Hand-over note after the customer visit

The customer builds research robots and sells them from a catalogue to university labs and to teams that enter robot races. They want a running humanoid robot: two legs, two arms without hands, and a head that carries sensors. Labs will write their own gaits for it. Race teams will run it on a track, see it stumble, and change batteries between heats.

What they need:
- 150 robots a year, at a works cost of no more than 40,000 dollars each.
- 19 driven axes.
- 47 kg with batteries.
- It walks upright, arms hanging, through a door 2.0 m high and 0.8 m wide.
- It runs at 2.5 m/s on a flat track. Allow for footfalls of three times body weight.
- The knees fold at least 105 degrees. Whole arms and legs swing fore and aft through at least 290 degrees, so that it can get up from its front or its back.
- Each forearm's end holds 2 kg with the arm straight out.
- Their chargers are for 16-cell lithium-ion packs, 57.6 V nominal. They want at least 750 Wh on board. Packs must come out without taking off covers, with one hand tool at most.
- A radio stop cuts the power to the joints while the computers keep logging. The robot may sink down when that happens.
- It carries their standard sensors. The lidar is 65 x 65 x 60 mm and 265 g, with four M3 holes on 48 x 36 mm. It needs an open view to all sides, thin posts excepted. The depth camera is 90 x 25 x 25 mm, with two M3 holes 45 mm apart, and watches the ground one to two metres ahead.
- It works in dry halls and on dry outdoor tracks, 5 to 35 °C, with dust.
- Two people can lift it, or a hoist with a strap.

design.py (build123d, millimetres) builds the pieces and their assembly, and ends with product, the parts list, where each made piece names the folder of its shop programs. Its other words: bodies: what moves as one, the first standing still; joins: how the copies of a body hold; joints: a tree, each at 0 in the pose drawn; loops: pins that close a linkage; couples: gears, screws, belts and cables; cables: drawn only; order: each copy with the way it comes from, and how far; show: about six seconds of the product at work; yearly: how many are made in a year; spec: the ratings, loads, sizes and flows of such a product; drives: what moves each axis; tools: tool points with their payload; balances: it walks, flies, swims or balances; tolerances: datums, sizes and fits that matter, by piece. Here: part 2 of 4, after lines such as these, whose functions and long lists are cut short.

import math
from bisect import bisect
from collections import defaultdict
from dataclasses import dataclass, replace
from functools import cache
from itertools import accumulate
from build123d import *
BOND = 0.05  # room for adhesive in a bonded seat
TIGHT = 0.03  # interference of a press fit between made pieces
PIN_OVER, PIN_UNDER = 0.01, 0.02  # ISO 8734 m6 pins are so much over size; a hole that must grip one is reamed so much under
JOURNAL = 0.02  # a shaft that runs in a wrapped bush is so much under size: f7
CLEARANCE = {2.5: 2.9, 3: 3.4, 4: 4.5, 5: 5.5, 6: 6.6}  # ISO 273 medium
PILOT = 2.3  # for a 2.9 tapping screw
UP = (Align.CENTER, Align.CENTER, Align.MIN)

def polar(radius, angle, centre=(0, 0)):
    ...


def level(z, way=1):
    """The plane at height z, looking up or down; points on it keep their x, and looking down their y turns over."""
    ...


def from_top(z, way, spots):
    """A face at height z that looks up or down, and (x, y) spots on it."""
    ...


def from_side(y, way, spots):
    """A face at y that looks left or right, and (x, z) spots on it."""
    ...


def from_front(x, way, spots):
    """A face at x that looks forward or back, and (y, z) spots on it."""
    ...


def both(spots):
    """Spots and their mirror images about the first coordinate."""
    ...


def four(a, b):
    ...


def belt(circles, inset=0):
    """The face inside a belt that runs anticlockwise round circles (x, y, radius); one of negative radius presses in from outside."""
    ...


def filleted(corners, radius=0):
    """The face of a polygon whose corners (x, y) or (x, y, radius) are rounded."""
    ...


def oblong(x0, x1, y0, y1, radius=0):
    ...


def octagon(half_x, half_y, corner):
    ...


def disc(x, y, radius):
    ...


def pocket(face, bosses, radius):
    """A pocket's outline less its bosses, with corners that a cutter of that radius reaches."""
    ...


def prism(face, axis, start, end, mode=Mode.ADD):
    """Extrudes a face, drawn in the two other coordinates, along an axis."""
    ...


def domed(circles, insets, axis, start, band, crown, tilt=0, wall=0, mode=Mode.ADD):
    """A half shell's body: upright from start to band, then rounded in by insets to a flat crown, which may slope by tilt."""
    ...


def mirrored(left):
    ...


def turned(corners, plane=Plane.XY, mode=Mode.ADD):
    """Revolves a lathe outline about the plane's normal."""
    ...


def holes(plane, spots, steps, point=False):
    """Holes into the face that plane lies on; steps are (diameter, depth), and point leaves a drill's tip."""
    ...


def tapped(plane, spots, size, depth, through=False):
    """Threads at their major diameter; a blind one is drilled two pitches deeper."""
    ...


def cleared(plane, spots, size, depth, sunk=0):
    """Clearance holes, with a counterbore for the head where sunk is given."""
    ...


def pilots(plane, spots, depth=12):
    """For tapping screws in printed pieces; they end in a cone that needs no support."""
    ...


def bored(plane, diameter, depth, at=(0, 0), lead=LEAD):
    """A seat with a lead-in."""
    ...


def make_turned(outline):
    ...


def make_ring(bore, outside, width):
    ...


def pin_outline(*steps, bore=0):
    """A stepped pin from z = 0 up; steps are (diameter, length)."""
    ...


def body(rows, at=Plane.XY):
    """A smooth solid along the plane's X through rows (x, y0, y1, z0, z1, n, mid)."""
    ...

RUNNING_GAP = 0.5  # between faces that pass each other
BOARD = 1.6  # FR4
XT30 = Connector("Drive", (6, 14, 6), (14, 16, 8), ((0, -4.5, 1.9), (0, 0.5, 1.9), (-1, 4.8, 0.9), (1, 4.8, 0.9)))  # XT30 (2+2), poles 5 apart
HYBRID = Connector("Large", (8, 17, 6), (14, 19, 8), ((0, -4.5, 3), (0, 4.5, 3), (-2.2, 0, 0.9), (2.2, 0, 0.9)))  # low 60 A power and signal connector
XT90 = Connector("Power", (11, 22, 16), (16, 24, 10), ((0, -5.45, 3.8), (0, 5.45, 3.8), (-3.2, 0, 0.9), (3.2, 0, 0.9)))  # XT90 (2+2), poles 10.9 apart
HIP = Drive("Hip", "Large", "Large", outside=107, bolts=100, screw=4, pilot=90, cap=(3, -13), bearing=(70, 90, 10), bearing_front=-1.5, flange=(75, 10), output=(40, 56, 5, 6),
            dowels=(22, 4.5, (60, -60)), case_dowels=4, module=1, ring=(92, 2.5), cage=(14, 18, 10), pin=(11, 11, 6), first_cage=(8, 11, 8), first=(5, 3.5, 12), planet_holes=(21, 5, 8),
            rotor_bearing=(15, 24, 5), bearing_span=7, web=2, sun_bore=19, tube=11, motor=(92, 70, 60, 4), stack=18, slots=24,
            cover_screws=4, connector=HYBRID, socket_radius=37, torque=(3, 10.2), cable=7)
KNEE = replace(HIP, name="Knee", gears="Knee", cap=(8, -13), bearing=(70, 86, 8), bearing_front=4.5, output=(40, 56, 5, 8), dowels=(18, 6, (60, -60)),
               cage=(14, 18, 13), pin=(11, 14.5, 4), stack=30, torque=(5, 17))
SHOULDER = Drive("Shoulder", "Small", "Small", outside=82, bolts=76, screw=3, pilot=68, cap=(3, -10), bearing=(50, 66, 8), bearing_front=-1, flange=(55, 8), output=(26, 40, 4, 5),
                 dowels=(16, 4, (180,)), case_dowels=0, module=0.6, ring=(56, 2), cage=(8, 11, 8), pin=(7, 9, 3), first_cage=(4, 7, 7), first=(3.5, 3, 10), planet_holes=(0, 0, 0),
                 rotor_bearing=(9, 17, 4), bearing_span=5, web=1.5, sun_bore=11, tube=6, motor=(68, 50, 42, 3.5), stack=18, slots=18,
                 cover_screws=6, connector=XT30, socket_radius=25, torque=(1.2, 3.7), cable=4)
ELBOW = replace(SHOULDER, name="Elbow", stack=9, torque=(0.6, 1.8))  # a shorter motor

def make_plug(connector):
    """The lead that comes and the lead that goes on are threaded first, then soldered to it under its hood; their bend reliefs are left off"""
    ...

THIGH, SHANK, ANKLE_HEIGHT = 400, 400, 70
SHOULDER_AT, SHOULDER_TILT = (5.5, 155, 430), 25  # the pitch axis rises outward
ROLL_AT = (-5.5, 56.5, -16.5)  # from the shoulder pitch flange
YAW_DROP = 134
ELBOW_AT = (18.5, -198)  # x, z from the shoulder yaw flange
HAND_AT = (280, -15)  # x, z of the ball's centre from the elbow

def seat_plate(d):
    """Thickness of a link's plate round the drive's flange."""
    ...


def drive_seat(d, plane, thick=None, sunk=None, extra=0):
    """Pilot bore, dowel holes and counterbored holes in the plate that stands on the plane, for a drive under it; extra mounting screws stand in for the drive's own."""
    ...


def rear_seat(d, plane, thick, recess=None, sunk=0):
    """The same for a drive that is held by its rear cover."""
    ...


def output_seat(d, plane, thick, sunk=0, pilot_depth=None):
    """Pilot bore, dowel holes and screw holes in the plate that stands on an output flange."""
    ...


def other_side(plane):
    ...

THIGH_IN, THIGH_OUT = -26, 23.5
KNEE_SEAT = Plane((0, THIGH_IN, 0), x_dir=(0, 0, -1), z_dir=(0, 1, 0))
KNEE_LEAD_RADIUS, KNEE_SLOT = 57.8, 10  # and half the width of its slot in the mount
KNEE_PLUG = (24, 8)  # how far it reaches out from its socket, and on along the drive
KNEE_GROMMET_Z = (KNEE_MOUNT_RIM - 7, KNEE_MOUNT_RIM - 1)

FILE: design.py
def make_knee_plug():
    """The hip's cores enter it from the axis, and its elbow turns the ankle's lead along the drive."""
    (reach, on), (_, wide, high), wall = KNEE_PLUG, KNEE.connector.plug, KNEE.outside / 2 + 0.3 - KNEE.socket_radius
    with BuildPart() as plug:
        prism(filleted([(0, 0), (wall, 0), (wall, -on), (reach, -on), (reach, high - 3), (reach - 3, high), (0, high)]), "Y", -wide / 2, wide / 2)
        add(make_plug(KNEE.connector))
    return plug.part


def make_knee_grommet():
    """An open saddle in the mount's slot, which the ankle's lead is pressed into."""
    with BuildPart() as grommet:
        prism(oblong(KNEE.outside / 2 + BOND, KNEE_LEAD_RADIUS + 2, -KNEE_SLOT, KNEE_SLOT), "Z", *KNEE_GROMMET_Z)
        prism(disc(KNEE_LEAD_RADIUS, 0, KNEE.cable / 2), "Z", *KNEE_GROMMET_Z, Mode.SUBTRACT)
    return grommet.part


# ---------------------------------------------------------------- thigh: two milled halves round the knee's crank and rod
THIGH_OUTLINE = [(0, 0, 59), (-216, -175, -200), (-416, -240, -400), (7, -THIGH, 41), (646, -210, -600)]  # circles (x, z, radius) that the outline touches
THIGH_WALL, THIGH_ROOM, THIGH_FLOOR = 3.5, 17, 2.5
THIGH_SCREWS = [polar(54, 60), polar(54, 120), (-23.5, -104), (47, -104), (-11, -215), (41, -215), (-19.5, -328), (42.5, -328)]
DOWEL = 4  # ISO 2338
DOWEL_SLOT = (DOWEL + 0.02, 6, 7)  # in the covers of thigh and shank: width, length, depth
THIGH_DOWELS = [(-11.5, -160), (41.5, -275)]
THIGH_SCREW_SEAT = 9
KNEE_OPENING = [(-60, -60 - THIGH), (70, -60 - THIGH), (70, -12 - THIGH), (20, -12 - THIGH)]  # room for the shank's swing, up to the stop
# A wedge on the thigh's back wall stops the shank just past each end of the knee's range, before the rod meets the axle or the crank's second pin.
KNEE_STOPS, STOP_FACES = (-15.3, 118.3), (31, 55)  # the knee's angles, and how far the wedge's faces run from the shank's hub
STOP_HEEL, STOP_RELIEF = 6, -14  # the wedge's height at the back, and the x to which the rod's eye has room
KNEE_CRANK, KNEE_CRANK_ANGLE = 30, 56  # radius, and its angle above X with the leg straight
# The knee's rod carries 12 kN at peak torque in mid range; toward the ends the lever is short, and the controller holds that force, not the torque.
KNEE_AXLE, KNEE_PIN, KNEE_PIN_END, ROD_HALF = 15, 12, 11, 6  # a pin's journal, and its ends, which are pressed in up to the shoulder
KNEE_ROD_EYE, KNEE_ROD_NECK, KNEE_ROD_SPINE = 13.5, 12, 12.5  # 77 MPa across an eye at peak
KNEE_ROD_WIDE, KNEE_ROD_FLANGES, KNEE_ROD_WEB = 26, (5, 2.5), 2  # its I-section: width along the pins, front and back flange, web
KNEE_ROD_ENDS, KNEE_ROD_RAMP, KNEE_ROD_TAPER = (70, 50), 12, 76  # how far it stays thin from the crank's pin and from the shank's; the run of each ramp; where it narrows to its neck
CRANK_THICK = 9.5
# The cheek ties the crank's two pins. Its journal takes 7.2 kN of the rod's 12 into a bush in the thigh cover, at 36 MPa, and leaves 4.8 to the drive's bearing.
CHEEK_THICK, CHEEK_BORE, CHEEK_BUSH = 5, 14, (20, 23, 10)
CHEEK_IN = ROD_HALF + RUNNING_GAP
CHEEK_BOSS, CHEEK_BOSS_Y, CHEEK_FLOOR = 18, CHEEK_IN + CHEEK_THICK + RUNNING_GAP, 4  # round the bush: radius, face, and the cover's thickness there
AXLE_SCREW, AXLE_THREAD = 5, 10
CABLE_SLOTS = [(-3, 9, -150, -100), (-4, 8, -345, -295)]  # x from, to; z from, to
CABLE_GROOVE = (*CABLE_SLOTS[0][:2], -175, -140)  # leads from the upper slot into the thigh's recess, beside the rod
THIGH_CLIPS = [(3, -175), (3, -275)]  # keep the ankle's lead in that recess
FAIRING_SCREWS = [(19, -95), (19, -145)]


def knee_stop():
    """The wedge's corners, the tip in the middle: its faces lie on the straight flanks that leave the shank's hub, toward the lug and toward the calf."""
    lug, (_, _, hub), calf = SHANK_OUTLINE[:3]
    normals = [math.degrees(math.atan2(z, x) + way * math.acos((hub - radius) / math.hypot(x, z))) - stop for (x, z, radius), way, stop in zip((lug, calf), (1, -1), KNEE_STOPS)]
    front, back = (polar(run, normal - way * 90, polar(hub, normal, (0, -THIGH))) for run, normal, way in zip(STOP_FACES, normals, (1, -1)))
    half = (normals[0] - normals[1]) % 360 / 2
    return front, polar(hub / math.cos(math.radians(half)), normals[0] - half, (0, -THIGH)), back


def dowel_slot(dowels, split):
    """A cover takes its lower dowel in a slot that points at the upper one."""
    (upper, lower), (width, length, depth) = (Vector(*spot) for spot in dowels), DOWEL_SLOT
    ends = [lower + (upper - lower).normalized() * way * (length - width) / 2 for way in (1, -1)]
    prism(belt([(end.X, end.Y, width / 2) for end in ends]), "Y", split, split + depth, Mode.SUBTRACT)


def thigh_half(part_y, band, insets, dowels):
    way = math.copysign(1, part_y)
    domed(THIGH_OUTLINE, insets, "Y", 0, band, part_y)
    front, tip, back = knee_stop()
    bosses = [*[disc(x, z, 4.6) for x, z in THIGH_SCREWS + THIGH_DOWELS], filleted([(*back, 0), tip, front, (back[0], back[1] + STOP_HEEL, 0)], 2)]
    prism(pocket(belt(THIGH_OUTLINE, THIGH_WALL), bosses, 4.2), "Y", 0, way * THIGH_ROOM, Mode.SUBTRACT)
    prism(filleted([*KNEE_OPENING, tip, back]), "Y", 0, way * THIGH_ROOM, Mode.SUBTRACT)
    prism(oblong(STOP_RELIEF, KNEE_CRANK / 2, -THIGH, back[1] + STOP_HEEL), "Y", 0, way * CHEEK_IN, Mode.SUBTRACT)
    holes(*from_side(0, -way, dowels), [(DOWEL, 7.5)], point=True)
    holes(*from_side(part_y, way, [(0, -THIGH)]), [(KNEE_AXLE, abs(part_y))])


@cache
def make_left_thigh():
    with BuildPart() as thigh:
        thigh_half(THIGH_IN, -14, [3, 11, 11, 6, 11], THIGH_DOWELS)
        prism(oblong(-4, 34, -350, -160, 8), "Y", -THIGH_ROOM, THIGH_IN + THIGH_FLOOR, Mode.SUBTRACT)
        prism(oblong(*CABLE_GROOVE), "Y", -THIGH_ROOM, THIGH_IN + THIGH_FLOOR, Mode.SUBTRACT)
        drive_seat(KNEE, KNEE_SEAT)
        tapped(*from_side(0, 1, THIGH_SCREWS), 3, 9)
        tapped(*from_side(THIGH_IN, -1, FAIRING_SCREWS), 3, -THIGH_IN - THIGH_ROOM, through=True)
        for slot in CABLE_SLOTS:
            prism(oblong(*slot, 4.2), "Y", THIGH_IN, -THIGH_ROOM, Mode.SUBTRACT)
    return thigh.part


@cache
def make_left_thigh_cover():
    with BuildPart() as cover:
        thigh_half(THIGH_OUT, 11.5, [13, 13, 13, 7, 13], THIGH_DOWELS[:1])
        dowel_slot(THIGH_DOWELS, 0)
        room = belt([(0, 0, 45), (-219, -160, -216), (15, -335, 16), (646, -210, -614)])
        prism(room, "Y", THIGH_ROOM, THIGH_OUT - CHEEK_FLOOR, Mode.SUBTRACT)
        prism(pocket(room, [disc(0, 0, 65)], 8.2), "Y", THIGH_ROOM, THIGH_OUT - THIGH_FLOOR, Mode.SUBTRACT)
        prism(disc(0, 0, CHEEK_BOSS), "Y", CHEEK_BOSS_Y, THIGH_OUT - CHEEK_FLOOR)
        bored(from_side(CHEEK_BOSS_Y, -1, [])[0], *CHEEK_BUSH[1:])
        cleared(*from_side(THIGH_OUT, 1, THIGH_SCREWS), 3, THIGH_OUT, THIGH_OUT - THIGH_SCREW_SEAT)
    return cover.part


def make_right_thigh():
    return mirrored(make_left_thigh())


def make_right_thigh_cover():
    return mirrored(make_left_thigh_cover())


FAIRING_OUTLINE = [(22, -72, 8), (-5, -72, 8), (1, -160, 9), (20, -160, 9)]
FAIRING_HEIGHT = 15


@cache
def make_left_cable_fairing():
    """Covers the slot where the leg's cable enters the thigh."""
    with BuildPart() as fairing:
        domed(FAIRING_OUTLINE, 5, "Y", THIGH_IN, THIGH_IN - 6, THIGH_IN - FAIRING_HEIGHT)
        prism(oblong(-3, 9, -152, -50, 4), "Y", THIGH_IN, THIGH_IN - FAIRING_HEIGHT + 2, Mode.SUBTRACT)
        prism(oblong(-3, 9, -98, -50, 4), "Y", THIGH_IN, THIGH_IN - FAIRING_HEIGHT, Mode.SUBTRACT)
        cleared(*from_side(THIGH_IN - FAIRING_HEIGHT, -1, FAIRING_SCREWS), 3, FAIRING_HEIGHT, FAIRING_HEIGHT - 5)
    return fairing.part


def make_right_cable_fairing():
    return mirrored(make_left_cable_fairing())


def crank(d, thick, arms, pin):
    hub = (0, 0, d.output[1] / 2 + d.output[2] + 2)
    with BuildPart() as part:
        prism(belt([circle for x in arms for circle in (hub, (x, 0, pin / 2 + 5))]), "Z", 0, thick)
        bored(level(0, -1), d.output[0], thick)
        cleared(level(thick), d.output_spots, d.output[2], thick, d.output[2] + 0.1)
        holes(level(thick), d.dowel_spots, [(d.dowel_hole, thick)])
        holes(level(thick), [(x, 0) for x in arms], [(pin, thick)])
    return part.part


def rod(length, eye, bore, depth, thick, spine=0):
    """Along X from the crank's pin; its eyes take wrapped bushes. A spine fills one side against buckling, up to a neck that passes the axle."""
    waist = 40
    run = math.sqrt((waist + eye) ** 2 - (waist + depth / 2) ** 2) + 1
    sides = [(run, -waist - depth / 2, -waist), (length - run, -waist - depth / 2, -waist)]
    back = [(x, -y, r) for x, y, r in sides[::-1]]
    if spine:
        back[1:] = [(length - KNEE_ROD_TAPER, spine - waist, waist), (run, spine + waist, -waist)]
    with BuildPart() as part:
        prism(belt([(0, 0, eye), *sides, (length, 0, eye), *back]), "Z", -thick / 2, thick / 2)
        holes(level(thick / 2), [(0, 0), (length, 0)], [(bore, thick)])
    return part.part


def make_knee_crank():
    return crank(KNEE, CRANK_THICK, (KNEE_CRANK, -KNEE_CRANK), KNEE_PIN)


def make_crank_cheek(grinding_stock=0):
    journal, top = CHEEK_BUSH[0] - JOURNAL + grinding_stock, CHEEK_THICK + CHEEK_BUSH[2]
    with BuildPart() as cheek:
        prism(belt([circle for way in (1, -1) for circle in ((0, 0, 17), (way * KNEE_CRANK, 0, KNEE_PIN / 2 + 5))]), "Z", 0, CHEEK_THICK)
        prism(disc(0, 0, journal / 2), "Z", CHEEK_THICK, top)
        holes(level(CHEEK_THICK), both([(KNEE_CRANK, 0)]), [(KNEE_PIN_END, CHEEK_THICK)])
        holes(level(top), [(0, 0)], [(CHEEK_BORE, top)])
    return cheek.part


KNEE_CRANK_PIN_STEPS = ((KNEE_PIN + TIGHT, CRANK_THICK), (KNEE_PIN - JOURNAL, 2 * CHEEK_IN), (KNEE_PIN_END - JOURNAL, CHEEK_THICK - 0.1))
KNEE_PIN_STEPS = ((KNEE_PIN_END + TIGHT, CRANK_THICK), (KNEE_PIN - JOURNAL, 2 * CHEEK_IN), (KNEE_PIN_END + TIGHT, CRANK_THICK))


def make_knee_crank_pin():
    """Pressed into the crank. The cheek slides onto its other end, where a cap and a screw clamp it to the shoulder"""
    with BuildPart() as pin:
        turned(pin_outline(*KNEE_CRANK_PIN_STEPS))
        tapped(level(sum(length for _, length in KNEE_CRANK_PIN_STEPS)), [(0, 0)], AXLE_SCREW, AXLE_THREAD)
    return pin.part


def make_knee_pin():
    return make_turned(pin_outline(*KNEE_PIN_STEPS))


def make_knee_rod():
    """An I-section against buckling across the linkage; its ends are thin, to run between crank and cheek and in the shank's fork."""
    (upper, lower), (front, back), half, beyond = KNEE_ROD_ENDS, KNEE_ROD_FLANGES, KNEE_ROD_WIDE / 2, 2 * KNEE_ROD_EYE
    ramps = [(-beyond, upper, upper + KNEE_ROD_RAMP), (THIGH + beyond, THIGH - lower, THIGH - lower - KNEE_ROD_RAMP)]
    flute = oblong(upper + KNEE_ROD_RAMP + back, THIGH - KNEE_ROD_TAPER, front - KNEE_ROD_NECK / 2, KNEE_ROD_SPINE - back, 4.2)
    with BuildPart() as part:
        add(rod(THIGH, KNEE_ROD_EYE, KNEE_PIN + 2, KNEE_ROD_NECK, KNEE_ROD_WIDE, KNEE_ROD_SPINE))
        for way in (1, -1):
            for end, foot, top in ramps:
                prism(filleted([(end, way * ROD_HALF), (foot, way * ROD_HALF, KNEE_ROD_RAMP), (top, way * half), (end, way * half)]), "Y", -beyond, beyond, Mode.SUBTRACT)
            prism(flute, "Z", way * KNEE_ROD_WEB / 2, way * half, Mode.SUBTRACT)
    return part.part


def axle_outline(diameter, length):
    return [(0, -2), (diameter + 8, -2, 0.6), (diameter + 8, 0), (diameter - JOURNAL, 0), (diameter - JOURNAL, length - 0.1, 0.5), (0, length - 0.1)]


def axle(diameter, length):
    with BuildPart() as part:
        turned(axle_outline(diameter, length))
        tapped(level(length - 0.1), [(0, 0)], AXLE_SCREW, AXLE_THREAD)
    return part.part


def make_knee_axle():
    return axle(KNEE_AXLE, THIGH_OUT - THIGH_IN)


CAP_THICK = 2  # of the caps on the axles and on the knee crank's pins
AXLE_CAP = [(CLEARANCE[AXLE_SCREW], 0), (22, 0), (22, CAP_THICK, 0.6), (CLEARANCE[AXLE_SCREW], CAP_THICK)]


def make_axle_cap():
    with BuildPart() as part:
        turned(AXLE_CAP)
    return part.part


# ---------------------------------------------------------------- shank: the ankle drive bulges under the knee
ANKLE_DRIVE_DROP = 115
SHANK_SPLIT, SHANK_IN, SHANK_OUT = 6.5, -16.5, 24.5
KNEE_LUG = polar(KNEE_CRANK, KNEE_CRANK_ANGLE)
SHANK_OUTLINE = [(*KNEE_LUG, 11.5), (0, 0, 19), (-58, -40, -40), (0, -ANKLE_DRIVE_DROP, 47), (-56, -204, -50), (-605, -255, -600), (0, -SHANK, 17), (28, 38 - SHANK, 14), (243, -215, -200), (0, -ANKLE_DRIVE_DROP, 47)]
ANKLE_SEAT = Plane((0, SHANK_SPLIT - seat_plate(SHOULDER), -ANKLE_DRIVE_DROP), x_dir=(0, 0, 1), z_dir=(0, 1, 0))
SHANK_SCREWS = [(-12, -34), (29, -34), (-14.5, -166), (39, -166), (0.5, -255), (37.5, -255), (-7, -352), (37, -350)]
SHANK_DOWELS = [(8, -50), (-2, -305)]
SHANK_SCREW_SEAT = 12
SHANK_UPPER_ROOM = (-22, -68)  # between the knee and the ankle drive
KNEE_BUSH = (KNEE_AXLE, 17, 10)  # wrapped: bore, outside, width
# The ankle's rod pushes the toe down and pulls it up, from one side of the foot; two flanged bushes take its tilt.
ANKLE_AXLE, ANKLE_BUSH, FOOT_HEAD = 15, (15, 17, 9, 23), 9  # bore, outside, width, flange; half the foot's width there
ANKLE_FORK = FOOT_HEAD + (ANKLE_BUSH[1] - ANKLE_BUSH[0]) / 2 + 0.1
ANKLE_CRANK, ANKLE_CRANK_ANGLE, ANKLE_CRANK_THICK = 25, -10, 7
ANKLE_PIN, ANKLE_PIN_SHANK, ANKLE_PIN_COLLAR = 8, 12, 14
ANKLE_ROD_Y, ANKLE_ROD_THICK = 18, 6
ANKLE_ROD_WIDE, ANKLE_ROD_DEEP, ANKLE_ROD_WEB, ANKLE_ROD_FLANGE = 10, 10, 3, 2  # its channel section, which is open toward the shank's middle
ANKLE_ROD_END, ANKLE_ROD_RAMP = 42, 8  # how far it stays thin from each pin, and the run of each ramp
FOOT_LUG = polar(ANKLE_CRANK, ANKLE_CRANK_ANGLE)
SHANK_RAMP = [(-SHANK_IN, 60), (-SHANK_IN, -52, 20), (SHANK_OUT + 2, -76), (40, -76), (40, 60)]  # y, z: the knee end is narrower, to enter the thigh

def shank_room(inset, top, bottom):
    bosses = [disc(x, z, 4.6) for x, z in SHANK_SCREWS + SHANK_DOWELS]
    return pocket(belt(SHANK_OUTLINE, inset), bosses + [oblong(-80, 80, top, 60), oblong(-80, 80, -450, bottom)], 4.2)


def shank_bores(face, way, dowels):
    """The bores for the knee's bushes, its pin and the ankle's axle are reamed through both halves, dowelled and screwed together."""
    holes(*from_side(face, way, [(0, 0)]), [(KNEE_BUSH[1], abs(face))])
    holes(*from_side(face, way, [KNEE_LUG]), [(KNEE_PIN_END, abs(face))])
    holes(*from_side(face, way, [(0, -SHANK)]), [(ANKLE_AXLE, abs(face))])
    holes(*from_side(SHANK_SPLIT, -way, dowels), [(DOWEL, 7)], point=True)


@cache
def make_left_shank():
    with BuildPart() as shank:
        domed(SHANK_OUTLINE, [1.5, 3, 6, 2.5, 8, 9, 4, 8, 9, 2.5], "Y", SHANK_SPLIT, -7.5, SHANK_IN)
        prism(oblong(-60, 60, -14, 60), "Y", -SHANK_SPLIT, SHANK_SPLIT, Mode.SUBTRACT)  # for the knee rod
        prism(oblong(-60, 60, -SHANK - 40, 38 - SHANK), "Y", -ANKLE_FORK, SHANK_SPLIT, Mode.SUBTRACT)  # for the foot
        for ends in (SHANK_UPPER_ROOM, (-170, 56 - SHANK)):
            prism(shank_room(4, *ends), "Y", SHANK_IN + 4.5, SHANK_SPLIT, Mode.SUBTRACT)
        prism(disc(0, -ANKLE_DRIVE_DROP, SHOULDER.outside / 2 + 0.5), "Y", SHANK_IN, ANKLE_SEAT.origin.Y, Mode.SUBTRACT)
        drive_seat(SHOULDER, ANKLE_SEAT)
        shank_bores(SHANK_IN, -1, SHANK_DOWELS)
        tapped(*from_side(SHANK_SPLIT, 1, SHANK_SCREWS), 3, 9)
    return shank.part


@cache
def make_left_shank_cover():
    floor = ANKLE_ROD_Y + ANKLE_ROD_THICK / 2 + RUNNING_GAP
    with BuildPart() as cover:
        domed(SHANK_OUTLINE, [4, 7, 7, 7, 8, 8, 4, 6, 7, 7], "Y", SHANK_SPLIT, 14, SHANK_OUT)
        prism(filleted(SHANK_RAMP), "X", -70, 70, Mode.SUBTRACT)
        prism(shank_room(5.5, *SHANK_UPPER_ROOM), "Y", SHANK_SPLIT, -SHANK_IN - 3.5, Mode.SUBTRACT)
        prism(shank_room(5.5, -79, 32 - SHANK), "Y", SHANK_SPLIT, floor, Mode.SUBTRACT)
        prism(oblong(-60, 60, -SHANK - 40, 38 - SHANK), "Y", SHANK_SPLIT, ANKLE_FORK, Mode.SUBTRACT)  # for the foot
        prism(filleted([(10.5, 45 - SHANK), (10.5, -40 - SHANK), (60, -40 - SHANK), (60, 36 - SHANK), (31.5, 36 - SHANK), (31.5, 45 - SHANK)]), "Y", SHANK_SPLIT, floor, Mode.SUBTRACT)  # the rod leaves here
        shank_bores(SHANK_OUT, 1, SHANK_DOWELS[:1])
        dowel_slot(SHANK_DOWELS, SHANK_SPLIT)
        cleared(*from_side(SHANK_OUT, 1, SHANK_SCREWS), 3, SHANK_OUT - SHANK_SPLIT, SHANK_OUT - SHANK_SCREW_SEAT)
    return cover.part


def make_right_shank():
    return mirrored(make_left_shank())


def make_right_shank_cover():
    return mirrored(make_left_shank_cover())


def make_ankle_crank():
    return crank(SHOULDER, ANKLE_CRANK_THICK, (ANKLE_CRANK,), ANKLE_PIN_SHANK)


ANKLE_JOURNAL = (ANKLE_PIN - JOURNAL, ANKLE_ROD_THICK + RUNNING_GAP)
ANKLE_CRANK_PIN_STEPS = ((ANKLE_PIN_SHANK + TIGHT, ANKLE_CRANK_THICK), ANKLE_JOURNAL)
FOOT_PIN_STEPS = ((ANKLE_PIN_SHANK + TIGHT, 2 * FOOT_HEAD), (ANKLE_PIN_COLLAR, ANKLE_ROD_Y - ANKLE_ROD_THICK / 2 - RUNNING_GAP - FOOT_HEAD), ANKLE_JOURNAL)


def make_ankle_crank_pin():
    return make_turned(pin_outline(*ANKLE_CRANK_PIN_STEPS))


def make_foot_pin():
    return make_turned(pin_outline(*FOOT_PIN_STEPS))


def make_ankle_rod():
    """A channel against buckling across the linkage. Its outer face is flat, and its ends are thin, to pass the crank; the right one is turned over."""
    length, eye, outer = SHANK - ANKLE_DRIVE_DROP, 8, ANKLE_ROD_THICK / 2
    inner, beyond, full = outer - ANKLE_ROD_DEEP, 2 * eye, ANKLE_ROD_END + ANKLE_ROD_RAMP
    flute, half = full + ANKLE_ROD_RAMP, ANKLE_ROD_WIDE / 2 - ANKLE_ROD_FLANGE
    with BuildPart() as part:
        add(Pos(0, 0, (outer + inner) / 2) * rod(length, eye, ANKLE_PIN + 2, ANKLE_ROD_WIDE, ANKLE_ROD_DEEP))
        for pin, way in ((0, 1), (length, -1)):
            end, foot, top = (pin + way * run for run in (-beyond, ANKLE_ROD_END, full))
            prism(filleted([(end, -outer), (foot, -outer, ANKLE_ROD_RAMP), (top, inner), (end, inner)]), "Y", -beyond, beyond, Mode.SUBTRACT)
        prism(belt([(flute, 0, half), (length - flute, 0, half)]), "Z", inner, outer - ANKLE_ROD_WEB, Mode.SUBTRACT)
    return part.part


def make_ankle_axle():
    return axle(ANKLE_AXLE, SHANK_OUT - SHANK_IN)


# ---------------------------------------------------------------- foot: a narrow truss with a cross bar at its toe
SOLE_THICK, FOOT_HALF = 4, 14.5
FOOT_BOTTOM = SOLE_THICK - ANKLE_HEIGHT
TOE, HEEL = (178, FOOT_BOTTOM + 9, 9), (-80, FOOT_BOTTOM + 8, 8)
FOOT_OUTLINE = [TOE, (83, 12, -45), (*FOOT_LUG, 10.5), (0, 0, 14), (-47, -2, -28), HEEL]
FOOT_WINDOW = [(-38, -57, 3.5), (112, -57.5, 3.2), (14, -47, 8)]  # one window for the truss
FOOT_SHOULDER = -26  # above this it is narrow, to enter the shank
SOLE_ENDS = (HEEL[0] - 2, TOE[0] - 16)
TOE_PIN, TOE_PAD = (10, 60), (10, 26, 15)  # ISO 8734 pin, and the rubber on its ends


def make_foot():
    with BuildPart() as foot:
        for way in (1, -1):
            domed(FOOT_OUTLINE, 2.5, "Y", 0, way * (FOOT_HALF - 3), way * FOOT_HALF)
            prism(oblong(-80, 100, FOOT_SHOULDER, 30), "Y", way * FOOT_HEAD, way * FOOT_HALF, Mode.SUBTRACT)
        prism(belt(FOOT_WINDOW), "Y", -FOOT_HALF, FOOT_HALF, Mode.SUBTRACT)
        for spot, diameter in (((0, 0), ANKLE_BUSH[1]), (FOOT_LUG, ANKLE_PIN_SHANK), (TOE[:2], TOE_PIN[0] - PIN_UNDER)):
            holes(*from_side(FOOT_HALF, 1, [spot]), [(diameter, 2 * FOOT_HALF)])
    return foot.part


def make_sole():
    with BuildPart() as sole:
        prism(oblong(*SOLE_ENDS, 2 - FOOT_HALF, FOOT_HALF - 2, 6), "Z", 0, SOLE_THICK)
    return sole.part


# ---------------------------------------------------------------- arm
ARM_PLATE, ARM_RING = 8, 44
BRACKET_FACE = Plane((0, 0, 0), x_dir=(1, 0, 0), z_dir=(0, 1, 0))
SHOULDER_ROLL_SEAT = Plane((22, *ROLL_AT[1:]), x_dir=(0, math.sin(math.radians(SHOULDER_TILT)), math.cos(math.radians(SHOULDER_TILT))), z_dir=(1, 0, 0))
HANGER_BACK = SHOULDER_ROLL_SEAT.origin.X + SHOULDER.flange[1] - ROLL_AT[0]
HANGER_FACE = Plane((HANGER_BACK, 0, 0), x_dir=(0, 0, 1), z_dir=(1, 0, 0))
HANGER_THICK, HANGER_RING, HANGER_WINDOW = 10, 42, 33  # the upright's thickness; radii of the foot and of its opening for the plug
# The hanger's foot thickens toward the upright, and bridges the yaw drive's cover there, to bear the arm's swing.
HANGER_FOOT, HANGER_ROOT, HANGER_SUNK = 5, 11, 4  # thickness at the back and at the front, and the depth of the front screws' heads
HANGER_STEP, HANGER_BRIDGE, BRIDGE_GAP = -12, 14, 2.5  # the x where the thick part and the bridge begin, and the room under the bridge
HANGER_FLAT, HANGER_BEVEL = 39.5, 8  # the foot's sides clear the pitch drive with the arm rolled fully in
SHOULDER_YAW_SEAT = Plane((0, 0, ELBOW.flange[1] - YAW_DROP), x_dir=(0, 1, 0), z_dir=(0, 0, -1))
HANGER_BOTTOM = SHOULDER_YAW_SEAT.origin.Z - ELBOW.rim_back
HANGER_OUTLINE = [(0, 0, 31), (-28, HANGER_BOTTOM + 7, 7), (28, HANGER_BOTTOM + 7, 7)]
ARM_FACE = Plane((0, 0, 0), x_dir=(0, 1, 0), z_dir=(0, 0, -1))
BLADE = 21  # the upper arm's blade lies outside this y, and its cover inside
ELBOW_SEAT = Plane((ELBOW_AT[0], BLADE, ELBOW_AT[1]), x_dir=(0, 0, 1), z_dir=(0, 1, 0))
ARM_OUTLINE = [(0, 10, 33), (-317, -100, -300), (*ELBOW_AT, ARM_RING), (48, -138, -20)]
ARM_COVER_SCREWS = [(12, -42), (6, -138)]
ARM_CABLE_SLOT = (0, 10, -128, -88)
FOREARM_IN = BLADE + ELBOW.flange[1]
FOREARM_FACE = Plane((0, FOREARM_IN, 0), x_dir=(1, 0, 0), z_dir=(0, 1, 0))
FOREARM_HUB = 8
FOREARM_ROWS = [(-33, 21, 35, -8, 8, 3, 0), (-28, 19, 37, -19, 19, 4, 0), (-17, 17, 38, -30, 29, 4.5, 0), (0, 15, 38, -35, 34, 5, 0), (28, 4, 38, -37, 30, 4.5, -3), (55, -13, 37, -37, 19, 3.2, -9),
                (85, -20, 30, -36, 8, 2.4, -14), (112, -20, 22, -35, 5, 2, -15), (125, -20, 20, -35, 5, 2, -15)]
FOREARM_RELIEF = [(-60, -60), (44, -60), (57, -10, 30), (58, 2, 8), (130, 12), (130, 60), (-60, 60)]  # clears the elbow drive and the upper arm
FOREARM_TUBE, FOREARM_SOCKET = (35, 1.5), 28  # stock tube 35 x 1.5, and the depth that it is bonded in
FOREARM_HOLLOW = (26, 56)  # a lightening bore behind the tube: diameter, depth
BALL, BALL_NECK = 62, 22


@cache
def make_left_shoulder_bracket():
    back = SHOULDER_ROLL_SEAT.origin.X
    front = back + seat_plate(SHOULDER)
    with BuildPart() as bracket:
        prism(belt([(0, 0, 30), (front - 1, -29, 1), (front - 1, 29, 1)]), "Y", 0, ARM_PLATE)
        prism(belt([(*ROLL_AT[1:], ARM_RING), (3, 30, 3), (3, -30, 3)]), "X", back, front)
        output_seat(SHOULDER, BRACKET_FACE, ARM_PLATE)
        drive_seat(SHOULDER, SHOULDER_ROLL_SEAT)
    return bracket.part


def make_right_shoulder_bracket():
    return mirrored(make_left_shoulder_bracket())


def make_arm_hanger():
    """Hangs on the front of the shoulder roll drive, and carries the yaw drive under its foot."""
    top = HANGER_BOTTOM + HANGER_ROOT
    side = [(HANGER_FLAT, HANGER_BOTTOM), (HANGER_RING, HANGER_BOTTOM), (HANGER_RING, top), (HANGER_FLAT - HANGER_BEVEL, top), (HANGER_FLAT, top - HANGER_BEVEL)]
    with BuildPart() as hanger:
        domed(HANGER_OUTLINE, 4.5, "X", HANGER_BACK, HANGER_BACK + 5, HANGER_BACK + HANGER_THICK)
        prism(belt([(0, 0, HANGER_RING), (HANGER_BACK - 1, -34.5, 1), (HANGER_BACK - 1, 34.5, 1)]), "Z", HANGER_BOTTOM, top)
        prism(oblong(-HANGER_RING, HANGER_STEP, -HANGER_RING, HANGER_RING), "Z", HANGER_BOTTOM + HANGER_FOOT, top, Mode.SUBTRACT)  # the roll drive's lead passes over the back
        for way in (1, -1):
            prism(filleted([(way * y, z) for y, z in side]), "X", -HANGER_RING, HANGER_BACK, Mode.SUBTRACT)
        output_seat(SHOULDER, HANGER_FACE, HANGER_THICK, 4.2, pilot_depth=3)
        rear_seat(ELBOW, Plane((0, 0, HANGER_BOTTOM), x_dir=(0, 1, 0), z_dir=(0, 0, 1)), HANGER_ROOT, BRIDGE_GAP, HANGER_SUNK)
        prism(pocket(disc(0, 0, HANGER_WINDOW), [oblong(HANGER_BRIDGE, HANGER_RING, -HANGER_RING, HANGER_RING)], 8.2), "Z", HANGER_BOTTOM, top, Mode.SUBTRACT)
    return hanger.part


@cache
def make_left_upper_arm():
    crown = BLADE + seat_plate(ELBOW)
    with BuildPart() as arm:
        domed(ARM_OUTLINE, [13, 8, 3, 3], "Y", BLADE, BLADE + 3, crown + 7)
        prism(filleted([(crown, -260), (crown, -125, 200), (crown + 8, -20), (50, -20), (50, -260)]), "X", -60, 80, Mode.SUBTRACT)
        prism(oblong(-60, 60, 0, 60), "Y", 0, 50, Mode.SUBTRACT)
        prism(belt([(0, 0, 28), (27, BLADE + 0.5, 1), (-27, BLADE + 0.5, 1)]), "Z", -ARM_PLATE, 0)
        output_seat(ELBOW, ARM_FACE, ARM_PLATE)
        drive_seat(ELBOW, ELBOW_SEAT)
        cleared(*from_side(BLADE + 15, 1, ARM_COVER_SCREWS), 3, 15, 11)
    return arm.part


@cache
def make_left_arm_cover():
    wall, crown, tilt, insets = 2.5, -31, -4, 16
    with BuildPart() as cover:
        domed(ARM_OUTLINE, insets, "Y", BLADE, 4, crown, -tilt)
        domed(ARM_OUTLINE, insets, "Y", BLADE, 4, crown + wall, -tilt, wall, Mode.SUBTRACT)
        for x, z in ARM_COVER_SCREWS:
            prism(disc(x, z, 4), "Y", BLADE, crown + wall / 2 + z * math.tan(math.radians(tilt)))
        pilots(*from_side(BLADE, 1, ARM_COVER_SCREWS))
        prism(oblong(-60, 60, -ARM_PLATE - 0.3, 60), "Y", -50, 50, Mode.SUBTRACT)
        prism(disc(*ELBOW_AT, ARM_RING + 2), "Y", -50, 50, Mode.SUBTRACT)
        prism(filleted([(-60, -260), (60, -260), (60, -153), (18, -153), (18, -158), (-60, -158)]), "Y", -50, 50, Mode.SUBTRACT)  # leaves no feather edge
        prism(oblong(*ARM_CABLE_SLOT, 4), "Y", -50, -10, Mode.SUBTRACT)
    return cover.part


@cache
def make_left_forearm():
    mouth = Plane((FOREARM_ROWS[-1][0], 0, HAND_AT[1]), z_dir=(1, 0, 0))
    with BuildPart() as forearm:
        add(body(FOREARM_ROWS))
        prism(filleted(FOREARM_RELIEF), "Y", -40, FOREARM_IN, Mode.SUBTRACT)
        output_seat(ELBOW, FOREARM_FACE, FOREARM_HUB + 2, 5.5, pilot_depth=3)
        bored(mouth, FOREARM_TUBE[0] + 2 * BOND, FOREARM_SOCKET)
        holes(mouth, [(0, 0)], [FOREARM_HOLLOW])
    return forearm.part


def make_right_upper_arm():
    return mirrored(make_left_upper_arm())


def make_right_arm_cover():
    return mirrored(make_left_arm_cover())


def make_right_forearm():
    return mirrored(make_left_forearm())


FOREARM_TUBE_ENDS = (FOREARM_ROWS[-1][0] - FOREARM_SOCKET, HAND_AT[0] + 18)


def make_forearm_tube():
    (outside, wall), (start, end) = FOREARM_TUBE, FOREARM_TUBE_ENDS
    return make_ring(outside - 2 * wall, outside, end - start)


def make_ball_tip():
    with BuildPart() as ball:
        Sphere(BALL / 2)
        prism(disc(0, 0, BALL), "Z", -BALL, -BALL_NECK, Mode.SUBTRACT)
        prism(disc(0, 0, FOREARM_TUBE[0] / 2 + BOND), "Z", -BALL, FOREARM_TUBE_ENDS[1] - HAND_AT[0], Mode.SUBTRACT)
    return ball.part


# ---------------------------------------------------------------- torso: two bulkheads on a floor, round the batteries, in a skin of bent sheet
TORSO_DEPTH, TORSO_WIDTH, TORSO_BEVEL = 75, 100, 10  # half depth, half width
TORSO_BOTTOM, TORSO_TOP = 14, 470
SKIN, SKIN_RADIUS, SKIN_SEAM, VENT_RADIUS = 1.2, 3, 0.2, 1.5  # the edges have the press brake's radius
FRAME, FRAME_WEB = 8, 2  # thickness of floor, bulkheads, shelves and deck, and what their pockets leave
FRAME_WIDTH = TORSO_WIDTH - SKIN
BAY = 41  # half the room between the bulkheads
BULKHEAD_X = BAY + FRAME / 2
FLOOR_TOP, DECK_BOTTOM = TORSO_BOTTOM + FRAME, TORSO_TOP - FRAME
WAIST_SEAT = Plane((0, 0, HIP.flange[1]), x_dir=(-1, 0, 0), z_dir=(0, 0, -1))
BATTERY, VOLTS = (81, 182, 120), 57.6  # two packs of 16 cells in series, 432 Wh each
BATTERY_PAD, BATTERY_PAD_X = (6, 150, 1.5), 31  # foam under the shelf above, which a pack squeezes by a third
SHELVES = [98, 227, 356]  # their undersides
FLOOR_SCREWS, DECK_SCREWS, SHELF_SCREWS = [-88, -58, 58, 88], [-50, 50], [-80, 80]  # y
SKIN_SCREWS = [40, 170, 300]  # z, in the bulkheads' edges
SKIN_DECK_SCREW = 58  # x
SHOULDER_FRAME = Pos(SHOULDER_AT) * Rot(SHOULDER_TILT, 0, 0)
SHOULDER_PITCH_SEAT = Plane(SHOULDER_FRAME * Plane((0, -SHOULDER.flange[1], 0), x_dir=(0, 0, 1), z_dir=(0, 1, 0)).location)
SEAT_THICK, SEAT_HALF, SEAT_SCREW = 6, 48, 40
SEAT_BACK = SHOULDER_PITCH_SEAT.offset(SHOULDER.rim_back - SEAT_THICK)
SEAT_SCREWS = [(along, across - SHOULDER_AT[0]) for along, across in four(SEAT_SCREW, BULKHEAD_X)]
COMPUTER = (22, 120, 112)
COMPUTER_SCREWS = both([(45, z + FRAME / 2) for z in SHELVES[:2]])
IMU, IMU_SCREWS = (12, 24, 26), [(0, 260), (0, 296)]
POWER_BOARD = (78, 170, 3)  # length, width, corner
POWER_BOARD_SCREWS, POWER_BOARD_HOLE, POWER_BOARD_LIFT = [*four(20, 80), (0, 0)], 3.2, 5
# What plugs into the power board: x, y, the way its lead leaves, and its connector.
POWER_SOCKETS = {"lower battery": (21, -62, 270, XT90), "upper battery": (-21, -62, 270, XT90), "left leg": (28, -14, 0, XT90), "right leg": (-28, -14, 180, XT90), "waist": (-28, 12, 180, HYBRID),
                 "left arm": (0, 72, 90, XT30), "right arm": (0, -62, 270, XT30), "front computer": (27, 60, 0, XT30), "back computer": (-27, 60, 180, XT30),
                 "stop and fans": (-27, 36, 180, XT30), "lidar": (27, 36, 0, XT30)}
BATTERY_LEAD, BATTERY_LEAD_X = 8, 34
DOCK, DOCK_SCREWS = (28, 12, 24), both([(20, TORSO_WIDTH - BATTERY[1] - 6)])
PACK = (28, 74, 112, 398)  # depth, half width, bottom, top; on the back
PACK_SCREWS = both([(64, PACK[2] + 10), (64, PACK[3] - 10)])
GROMMET, GROMMET_Z = (20, 15, 23, 2), 300  # hole, bore, flange and its thickness, in the back cover
FAN, FAN_HOLES, FANS = (60, 15), 25, [(34, 175), (-34, 175)]  # 60 mm fans, holes of 4.3 on 50 by 50
RADIO, RADIO_Z, RADIO_SCREWS = (20, 70, 46), 340, both([(25, 340)])
LATCH_THICK = 3
BIB = (176, 240, 452)  # width, height, top; plain and flat
HATCH, HATCH_Z, HATCH_LAP = (90, 70), 56, 12  # the service cover low on the chest: width, height; its middle; how far it overlaps its window
HATCH_SCREWS = [(y, HATCH_Z + z) for y, z in four(HATCH[0] / 2 - HATCH_LAP / 2, HATCH[1] / 2 - HATCH_LAP / 2)]
HATCH_WINDOW = (HATCH_LAP - HATCH[0] / 2, HATCH[0] / 2 - HATCH_LAP, HATCH_Z + HATCH_LAP - HATCH[1] / 2, HATCH_Z - HATCH_LAP + HATCH[1] / 2, 4)
CLINCH_NUT = (4.2, 0.9, 6.3, 1.5)  # M3: shank and its length, head and its height
NECK_SCREWS = [(x, way * 32) for x in (-8, 35) for way in (1, -1)]
HANDLE_Y, HANDLE_SCREWS = 66, (-59, 59)  # the arms' leads pass outside the handles when the arms go up


def frame_outline():
    return filleted(octagon(TORSO_DEPTH - SKIN - 0.2, FRAME_WIDTH, TORSO_BEVEL + 0.5))


def make_torso_floor():
    with BuildPart() as floor:
        prism(frame_outline(), "Z", TORSO_BOTTOM, FLOOR_TOP)
        prism(disc(0, 0, 58), "Z", WAIST_SEAT.origin.Z - seat_plate(HIP), TORSO_BOTTOM)
        prism(disc(0, 0, HIP.outside / 2 + 0.5), "Z", WAIST_SEAT.origin.Z, FLOOR_TOP, Mode.SUBTRACT)
        for way in (1, -1):
            prism(oblong(-36, 36, way * 62, way * 92, 8), "Z", TORSO_BOTTOM + FRAME_WEB, FLOOR_TOP, Mode.SUBTRACT)
            for side in (1, -1):
                prism(oblong(way * 52, way * 69, side * 32, side * 84, 6.5), "Z", TORSO_BOTTOM + FRAME_WEB, FLOOR_TOP, Mode.SUBTRACT)
        drive_seat(HIP, WAIST_SEAT)
        cleared(*from_top(TORSO_BOTTOM, -1, both([(BULKHEAD_X, y) for y in FLOOR_SCREWS])), 4, FRAME)
    return floor.part


# Threads in the plates' edges: face, spots, size and depth.
BULKHEAD_THREADS = [(*from_top(FLOOR_TOP, -1, [(0, y) for y in FLOOR_SCREWS]), 4, 10), (*from_top(DECK_BOTTOM, 1, [(0, y) for y in DECK_SCREWS]), 4, 10),
                    *[(*from_side(way * FRAME_WIDTH, way, [(0, z) for z in SKIN_SCREWS]), 3, 8) for way in (1, -1)],
                    *[(seat, both([(SEAT_SCREW, -way * SHOULDER_AT[0])]), 4, 8) for way, seat in ((1, SEAT_BACK), (-1, other_side(SEAT_BACK)))]]
SHELF_THREADS = [(*from_side(FRAME_WIDTH, 1, [(0, FRAME / 2)]), 4, 10), *[(*from_front(way * BAY, way, [(y, FRAME / 2) for y in SHELF_SCREWS]), 4, 10) for way in (1, -1)]]
DECK_THREADS = [(*from_side(way * FRAME_WIDTH, way, both([(SKIN_DECK_SCREW, DECK_BOTTOM + FRAME / 2)])), 3, 8) for way in (1, -1)]
HANDLE_THREADS = (*from_top(0, -1, [(x, 0) for x in HANDLE_SCREWS]), 5, 11)


def make_bulkhead():
    """Drawn about x = 0; the front and the back one are alike."""
    low, high = (SEAT_BACK.from_local_coords((along, 0)) for along in (-SEAT_HALF, SEAT_HALF))
    edge = [(40, SHELVES[0], 12), (40, FLOOR_TOP), (FRAME_WIDTH, FLOOR_TOP), (FRAME_WIDTH, low.Z - 14, 8), (low.Y, low.Z - 4), (low.Y, low.Z), (high.Y - 8 * math.tan(math.radians(SHOULDER_TILT)), high.Z + 8, 8),
            (high.Y - 8 * math.tan(math.radians(SHOULDER_TILT)), DECK_BOTTOM)]
    with BuildPart() as bulkhead:
        prism(filleted(edge + [(-c[0], *c[1:]) for c in edge[::-1]]), "X", -FRAME / 2, FRAME / 2)
        for way in (1, -1):
            for bottom, top in zip(SHELVES, SHELVES[1:]):
                prism(oblong(way * 5, way * 86.5, bottom + FRAME + 3, top - 3, 14), "X", -FRAME, FRAME, Mode.SUBTRACT)
            prism(oblong(way * 50, way * 86.5, 38, 94, 10), "X", -FRAME, FRAME, Mode.SUBTRACT)
        prism(filleted([(-84, 372), (84, 372), (52, 445), (-52, 445)], 12), "X", -FRAME, FRAME, Mode.SUBTRACT)
        cleared(*from_front(FRAME / 2, 1, [(y, z + FRAME / 2) for y in SHELF_SCREWS for z in SHELVES]), 4, FRAME)
        tapped(*from_front(FRAME / 2, 1, COMPUTER_SCREWS + IMU_SCREWS), 3, FRAME, through=True)
        for threads in BULKHEAD_THREADS:
            tapped(*threads)
    return bulkhead.part


def make_shelf():
    with BuildPart() as shelf:
        prism(oblong(-BAY, BAY, -FRAME_WIDTH, FRAME_WIDTH), "Z", 0, FRAME)
        for way in (1, -1):
            prism(oblong(-27, 27, way * 5, way * 74, 10), "Z", 0, FRAME, Mode.SUBTRACT)
            prism(oblong(way * (BATTERY_LEAD_X - 6), way * (BAY + 10), -110, -86, 4.2), "Z", 0, FRAME, Mode.SUBTRACT)  # for a battery's lead
        tapped(*from_top(FRAME, 1, DOCK_SCREWS + POWER_BOARD_SCREWS), 3, FRAME, through=True)
        for threads in SHELF_THREADS:
            tapped(*threads)
    return shelf.part


def make_deck():
    with BuildPart() as deck:
        prism(frame_outline(), "Z", DECK_BOTTOM, TORSO_TOP)
        for way in (1, -1):
            prism(oblong(way * 52, way * 68, -54, 54, 6.5), "Z", DECK_BOTTOM, TORSO_TOP - FRAME_WEB, Mode.SUBTRACT)
            prism(oblong(-36, 36, way * 40, way * 72, 8), "Z", DECK_BOTTOM, TORSO_TOP - FRAME_WEB, Mode.SUBTRACT)
        prism(oblong(-36, -16, -33, 33, 8), "Z", DECK_BOTTOM, TORSO_TOP - FRAME_WEB, Mode.SUBTRACT)
        for threads in DECK_THREADS:
            tapped(*threads)
        prism(oblong(0, 30, -10, 10, 8), "Z", DECK_BOTTOM, TORSO_TOP, Mode.SUBTRACT)  # for the head's cables
        cleared(*from_top(TORSO_TOP, 1, both([(BULKHEAD_X, y) for y in DECK_SCREWS])), 4, FRAME, 4.2)
        cleared(*from_top(TORSO_TOP, 1, NECK_SCREWS), 4, FRAME)
        cleared(*from_top(TORSO_TOP, 1, [(x, way * HANDLE_Y) for x in HANDLE_SCREWS for way in (1, -1)]), 5, FRAME)
    return deck.part


def make_shoulder_seat():
    """Holds a shoulder pitch drive by its back, on the bulkheads' slanted edges; the right one is turned end for end."""
    with BuildPart() as seat:
        prism(oblong(-SEAT_HALF, SEAT_HALF, -BAY - FRAME - SHOULDER_AT[0], BAY + FRAME - SHOULDER_AT[0] + 2, 5), "Z", 0, SEAT_THICK)
        rear_seat(SHOULDER, level(SEAT_THICK, -1), SEAT_THICK)
        cleared(level(SEAT_THICK), SEAT_SCREWS, 4, SEAT_THICK)
    return seat.part


def skin_corners(inset):
    slant = inset * math.tan(math.radians(22.5))
    half = [(SKIN_SEAM, TORSO_WIDTH - inset), (TORSO_DEPTH - TORSO_BEVEL - slant, TORSO_WIDTH - inset, SKIN_RADIUS + SKIN - inset), (TORSO_DEPTH - inset, TORSO_WIDTH - TORSO_BEVEL - slant, SKIN_RADIUS + SKIN - inset)]
    return half + [(c[0], -c[1], *c[2:]) for c in half[::-1]]


SHOULDER_NOTCH, BATTERY_NOTCH = (54, 338, TORSO_TOP + 10), (BATTERY[0] / 2 + 0.5, SHELVES[0] - 1, TORSO_TOP)  # half width, bottom, top
SKIN_SPOTS = [(BULKHEAD_X, z) for z in SKIN_SCREWS] + [(SKIN_DECK_SCREW, DECK_BOTTOM + FRAME / 2)]
SIDE_VENTS = [(8, 34, z, z + 4) for z in range(34, 90, 10)]  # the fans' inlets
FAN_SCREWS = [(y + a, z + b) for y, z in FANS for a, b in four(FAN_HOLES, FAN_HOLES)]
BACK_HOLES = [(y, z, 57) for y, z in FANS] + [(0, GROMMET_Z, GROMMET[0])] + [(*spot, CLEARANCE[3]) for spot in PACK_SCREWS + RADIO_SCREWS] + [(*spot, CLEARANCE[4]) for spot in FAN_SCREWS]
CHEST_HOLES = [(*spot, CLINCH_NUT[0]) for spot in HATCH_SCREWS]


def skin(battery_side, face_holes, windows=()):
    """Half of the torso's box, drawn as the front one."""
    with BuildPart() as sheet:
        prism(filleted(skin_corners(0) + skin_corners(SKIN)[::-1]), "Z", TORSO_BOTTOM, TORSO_TOP)
        for way in (1, -1):
            for half, bottom, top in [SHOULDER_NOTCH] + [BATTERY_NOTCH] * (way == battery_side):
                prism(oblong(-10, half, bottom, top), "Y", way * 90, way * 110, Mode.SUBTRACT)
            for vent in SIDE_VENTS:
                prism(oblong(*vent, VENT_RADIUS), "Y", way * 90, way * 110, Mode.SUBTRACT)
            cleared(*from_side(way * TORSO_WIDTH, way, SKIN_SPOTS), 3, SKIN)
        for y, z, diameter in face_holes:
            prism(disc(y, z, diameter / 2), "X", TORSO_DEPTH - SKIN, TORSO_DEPTH, Mode.SUBTRACT)
        for window in windows:
            prism(oblong(*window), "X", TORSO_DEPTH - SKIN, TORSO_DEPTH, Mode.SUBTRACT)
    return sheet.part


def make_chest_cover():
    return skin(1, CHEST_HOLES, [HATCH_WINDOW])


def make_service_cover():
    """Over the waist drive's plug and the legs' cores."""
    with BuildPart() as hatch:
        prism(oblong(-HATCH[0] / 2, HATCH[0] / 2, HATCH_Z - HATCH[1] / 2, HATCH_Z + HATCH[1] / 2, 5), "Z", 0, SKIN)
        cleared(level(SKIN), HATCH_SCREWS, 3, SKIN)
    return hatch.part


def make_clinch_nut():
    shank, long, head, high = CLINCH_NUT
    return make_turned([(3, -long), (shank, -long), (shank, 0), (head, 0), (head, high), (3, high)])


def make_back_cover():
    return skin(-1, BACK_HOLES)


def make_back_pack():
    """Over the fans and the radio stop; drawn on z = 0, with y up."""
    depth, half, bottom, top = PACK
    outline, wall = [(x, y, 14) for x, y in ((half - 14, bottom + 14), (half - 14, top - 14), (14 - half, top - 14), (14 - half, bottom + 14))], 2.4
    with BuildPart() as pack:
        loft([level(z) * belt(outline, inset) for z, inset in ((0, 0), (depth - 6, 0), (depth, 6))], ruled=True)
        loft([level(z) * belt(outline, inset) for z, inset in ((0, wall), (depth - 7, wall), (depth - wall, 7))], ruled=True, mode=Mode.SUBTRACT)
        for spot in PACK_SCREWS:
            prism(disc(*spot, 4), "Z", 0, depth - 2)
        pilots(*from_top(0, -1, PACK_SCREWS))
        for y, z in FANS:
            for k in range(-3, 4):
                prism(oblong(y - 25, y + 25, z + 8 * k - 2, z + 8 * k + 2, 1.5), "Z", depth - 5, depth, Mode.SUBTRACT)
    return pack.part


def make_battery_latch():
    with BuildPart() as latch:
        prism(oblong(-14, 14, -3.8, 12, 3), "Z", SKIN, SKIN + LATCH_THICK)
        prism(oblong(-14, 14, -3.8, 3.8, 3), "Z", 0, SKIN)
        cleared(level(SKIN + LATCH_THICK), [(0, 0)], 4, SKIN + LATCH_THICK)
    return latch.part

def make_lifting_handle():
    with BuildPart() as handle:
        prism(filleted([(-66, 0), (-52, 0), (-52, 42, 10), (52, 42, 10), (52, 0), (66, 0), (64, 54, 20), (-64, 54, 20)]), "Y", -6, 6)  # a whole hand fits through
        tapped(*HANDLE_THREADS)
    return handle.part


def make_power_board():
    with BuildPart() as board:
        prism(oblong(-POWER_BOARD[0] / 2, POWER_BOARD[0] / 2, -POWER_BOARD[1] / 2, POWER_BOARD[1] / 2, POWER_BOARD[2]), "Z", 0, BOARD)
        holes(level(BOARD), POWER_BOARD_SCREWS, [(POWER_BOARD_HOLE, BOARD)])
        for x, y, turn, connector in POWER_SOCKETS.values():
            for *spot, hole in connector.pins:
                holes(Plane(Pos(x, y, BOARD) * Rot(0, 0, turn)), [spot], [(hole, BOARD)])
    return board.part


# ---------------------------------------------------------------- head: a cap on an open loop, over a forked neck
HEAD_AHEAD = 14  # loop, cap and sensors are drawn this far behind their place
NECK_TOP, LOOP_BACK, LOOP_THICK, LOOP_GROOVE = 588, 66, 20, 6  # the groove in the loop's back takes a cable
CHIN = LOOP_BACK + HEAD_AHEAD
NECK_FRONT_VIEW = [(25, TORSO_TOP), (41, TORSO_TOP), (41, TORSO_TOP + 14), (22, NECK_TOP, 16), (-22, NECK_TOP, 16), (-41, TORSO_TOP + 14), (-41, TORSO_TOP), (-25, TORSO_TOP), (-10, 562, 9), (10, 562, 9)]
NECK_SIDE_VIEW = [(-15, TORSO_TOP), (50, TORSO_TOP), (50, TORSO_TOP + 14, 4), (34, TORSO_TOP + 14, 7), (42, 562, 16), (CHIN, 562), (CHIN, NECK_TOP - 6), (14, NECK_TOP + 2, 22), (2, TORSO_TOP + 14, 7), (-15, TORSO_TOP + 14, 4)]
CROWN_Z, CROWN_THICK = 684, 4  # the plate under the cap
LOOP_SCREWS, CHIN_SCREWS = [(LOOP_BACK + 12, way * 53) for way in (1, -1)], both([(10, 571)])
NECK_THREADS, LOOP_THREADS = (*from_top(TORSO_TOP, -1, NECK_SCREWS), 4, 10), (*from_top(CROWN_Z, 1, LOOP_SCREWS), 4, 10)
CAP_ROWS = [(CROWN_Z, -24, 124, -64, 64, 2.9, 0), (700, -24, 124, -64, 64, 2.8, 0), (722, -18, 117, -60, 60, 2.6, 0), (741, 0, 100, -47, 47, 2.3, 0), (751, 20, 80, -28, 28, 2, 0), (755, 40, 60, -8, 8, 2, 0)]
CAP_WALL = 2.4
CAP_RIBS = {-5: 50, 35: 62}  # how far out each boss is tied to the wall
CAP_SCREWS = [(x, way * y) for x, y in ((-5, 32), (35, 54)) for way in (1, -1)]
LIDAR_X, LIDAR, LIDAR_DOME = 35, (65, 65, 34), 22  # hangs upside down under the cap
LIDAR_HOLES, LIDAR_BASE = (18, 24), CROWN_Z + CROWN_THICK + LIDAR[2] + 0.5
LIDAR_SCREWS = [(LIDAR_X + x, y) for x, y in four(*LIDAR_HOLES)]
BRACKET_SCREWS = [(x, way * 39) for x in (14, 56) for way in (1, -1)]
CAMERA, CAMERA_SCREWS = (25, 90, 25), [(0, 22.5), (0, -22.5)]  # two M3 holes 45 apart
LIDAR_THREAD, CAMERA_THREAD = 5, 3.5  # depth of their M3 holes
CAMERA_PLANE = Plane((82, 0, 709), x_dir=(math.sin(math.radians(50)), 0, math.cos(math.radians(50))), z_dir=(math.cos(math.radians(50)), 0, -math.sin(math.radians(50))))  # its back; it looks 50 degrees down
UPRIGHT = Plane((0, 0, 0), x_dir=(0, 0, 1), z_dir=(0, 1, 0))


def make_neck():
    with BuildPart() as neck:
        prism(filleted(NECK_FRONT_VIEW), "X", -30, CHIN)
        prism(filleted(NECK_SIDE_VIEW), "Y", -45, 45, Mode.INTERSECT)
        tapped(*NECK_THREADS)
        tapped(*from_front(CHIN, 1, CHIN_SCREWS), 4, 11)
    return neck.part


def loop_outline(inset):
    """Half width at the cap, a cheek arc, and the chin."""
    half = [(61 - inset, CROWN_Z), (59 - inset, 622, 90), (26 - inset / 2, 556 + 1.5 * inset, 30 - inset)]
    return [(-c[0], *c[1:]) for c in half] + half[::-1]


def make_face_loop():
    with BuildPart() as loop:
        prism(filleted(loop_outline(0) + loop_outline(13)[::-1]), "X", LOOP_BACK, LOOP_BACK + LOOP_THICK)
        chamfer([e for e in loop.faces().sort_by(Axis.X)[-1].edges() if e.center().Z < CROWN_Z - 1], 3.5)
        for groove in (filleted([(y, z + 5 * (z == CROWN_Z), *r) for y, z, *r in loop_outline(4) + loop_outline(9)[::-1]]) - oblong(-20, 20, 500, 600)).faces():
            prism(pocket(groove, [], 1.9), "X", LOOP_BACK, LOOP_BACK + LOOP_GROOVE, Mode.SUBTRACT)  # for a cable
        cleared(*from_front(LOOP_BACK + LOOP_THICK, 1, CHIN_SCREWS), 4, LOOP_THICK, 10)
        tapped(*LOOP_THREADS)
    return loop.part


def make_crown_plate():
    with BuildPart() as plate:
        prism(belt([(6, 20, 24), (6, -20, 24), (35, -40, 21), (76, -51, 8), (76, 51, 8), (35, 40, 21)]), "Z", CROWN_Z, CROWN_Z + CROWN_THICK)
        prism(disc(LIDAR_X, 0, LIDAR_DOME + 3), "Z", CROWN_Z, CROWN_Z + CROWN_THICK, Mode.SUBTRACT)
        prism(oblong(80, 100, -46, 46, 3.2), "Z", CROWN_Z, CROWN_Z + CROWN_THICK, Mode.SUBTRACT)  # clears the camera
        for way in (1, -1):
            prism(oblong(LOOP_BACK - 1, LOOP_BACK + 6, way * 50, way * 70, 3.2), "Z", CROWN_Z, CROWN_Z + CROWN_THICK, Mode.SUBTRACT)  # for a cable
        cleared(*from_top(CROWN_Z + CROWN_THICK, 1, CAP_SCREWS + BRACKET_SCREWS), 3, CROWN_THICK)
        cleared(*from_top(CROWN_Z + CROWN_THICK, 1, LOOP_SCREWS), 4, CROWN_THICK)
    return plate.part


def make_head_cap():
    room = [(z - CAP_WALL * k / 5 - (k == 0), x0 + CAP_WALL, x1 - CAP_WALL, y0 + CAP_WALL, y1 - CAP_WALL, n, mid) for k, (z, x0, x1, y0, y1, n, mid) in enumerate(CAP_ROWS)]
    with BuildPart() as cap:
        add(body(CAP_ROWS, UPRIGHT))
        add(body(room, UPRIGHT), mode=Mode.SUBTRACT)
        for x, y in CAP_SCREWS:
            prism(disc(x, y, 3.8), "Z", CROWN_Z + CROWN_THICK, CROWN_Z + 20)
            prism(belt([(x, y, 2), (x, math.copysign(CAP_RIBS[x], y), 0.8)]), "Z", CROWN_Z + CROWN_THICK, CROWN_Z + 18)
        for x, y in CAP_SCREWS:
            bored(level(CROWN_Z + CROWN_THICK, -1), PILOT, 20 - CROWN_THICK, (x, -y))
    return cap.part


def make_sensor_bracket():
    """A bridge on the crown plate: the lidar hangs under it, the camera on its front."""
    foot, top = CROWN_Z + CROWN_THICK, LIDAR_BASE + 3
    with BuildPart() as bracket:
        prism(oblong(8, 62, -43, 43, 3), "Z", foot, top)
        prism(oblong(0, 90, -35, 35), "Z", foot, LIDAR_BASE, Mode.SUBTRACT)
        prism(filleted([(61, LIDAR_BASE), (94, LIDAR_BASE), (94, top), (61, top)]), "Y", -16, 16)
        extrude(CAMERA_PLANE * oblong(-6, 20, -28, 28, 2), -3)
        cleared(CAMERA_PLANE.offset(-3).reverse(), CAMERA_SCREWS, 3, 3)
        cleared(*from_top(top, 1, LIDAR_SCREWS), 3, 3)
        pilots(*from_top(foot, -1, BRACKET_SCREWS))
    return bracket.part


# ---------------------------------------------------------------- bought units
def make_lidar():
    """Its base on z = 0, its window below."""
    with BuildPart() as lidar:
        prism(oblong(-LIDAR[0] / 2, LIDAR[0] / 2, -LIDAR[1] / 2, LIDAR[1] / 2, 6), "Z", -LIDAR[2], 0)
        with Locations((0, 0, -LIDAR[2] - 3)):
            Sphere(LIDAR_DOME, arc_size2=0)
            Cylinder(LIDAR_DOME, 3, align=UP)
        holes(level(0), four(*LIDAR_HOLES), [(3, LIDAR_THREAD)])
    return lidar.part


def make_depth_camera():
    with BuildPart() as camera:
        prism(oblong(-CAMERA[0] / 2, CAMERA[0] / 2, -CAMERA[1] / 2, CAMERA[1] / 2, 12), "Z", 0, CAMERA[2])
        holes(level(CAMERA[2]), [(0, y) for y in (-32, -17, 3, 33)], [(9, 1)])
        holes(level(0, -1), CAMERA_SCREWS, [(3, CAMERA_THREAD)])
    return camera.part
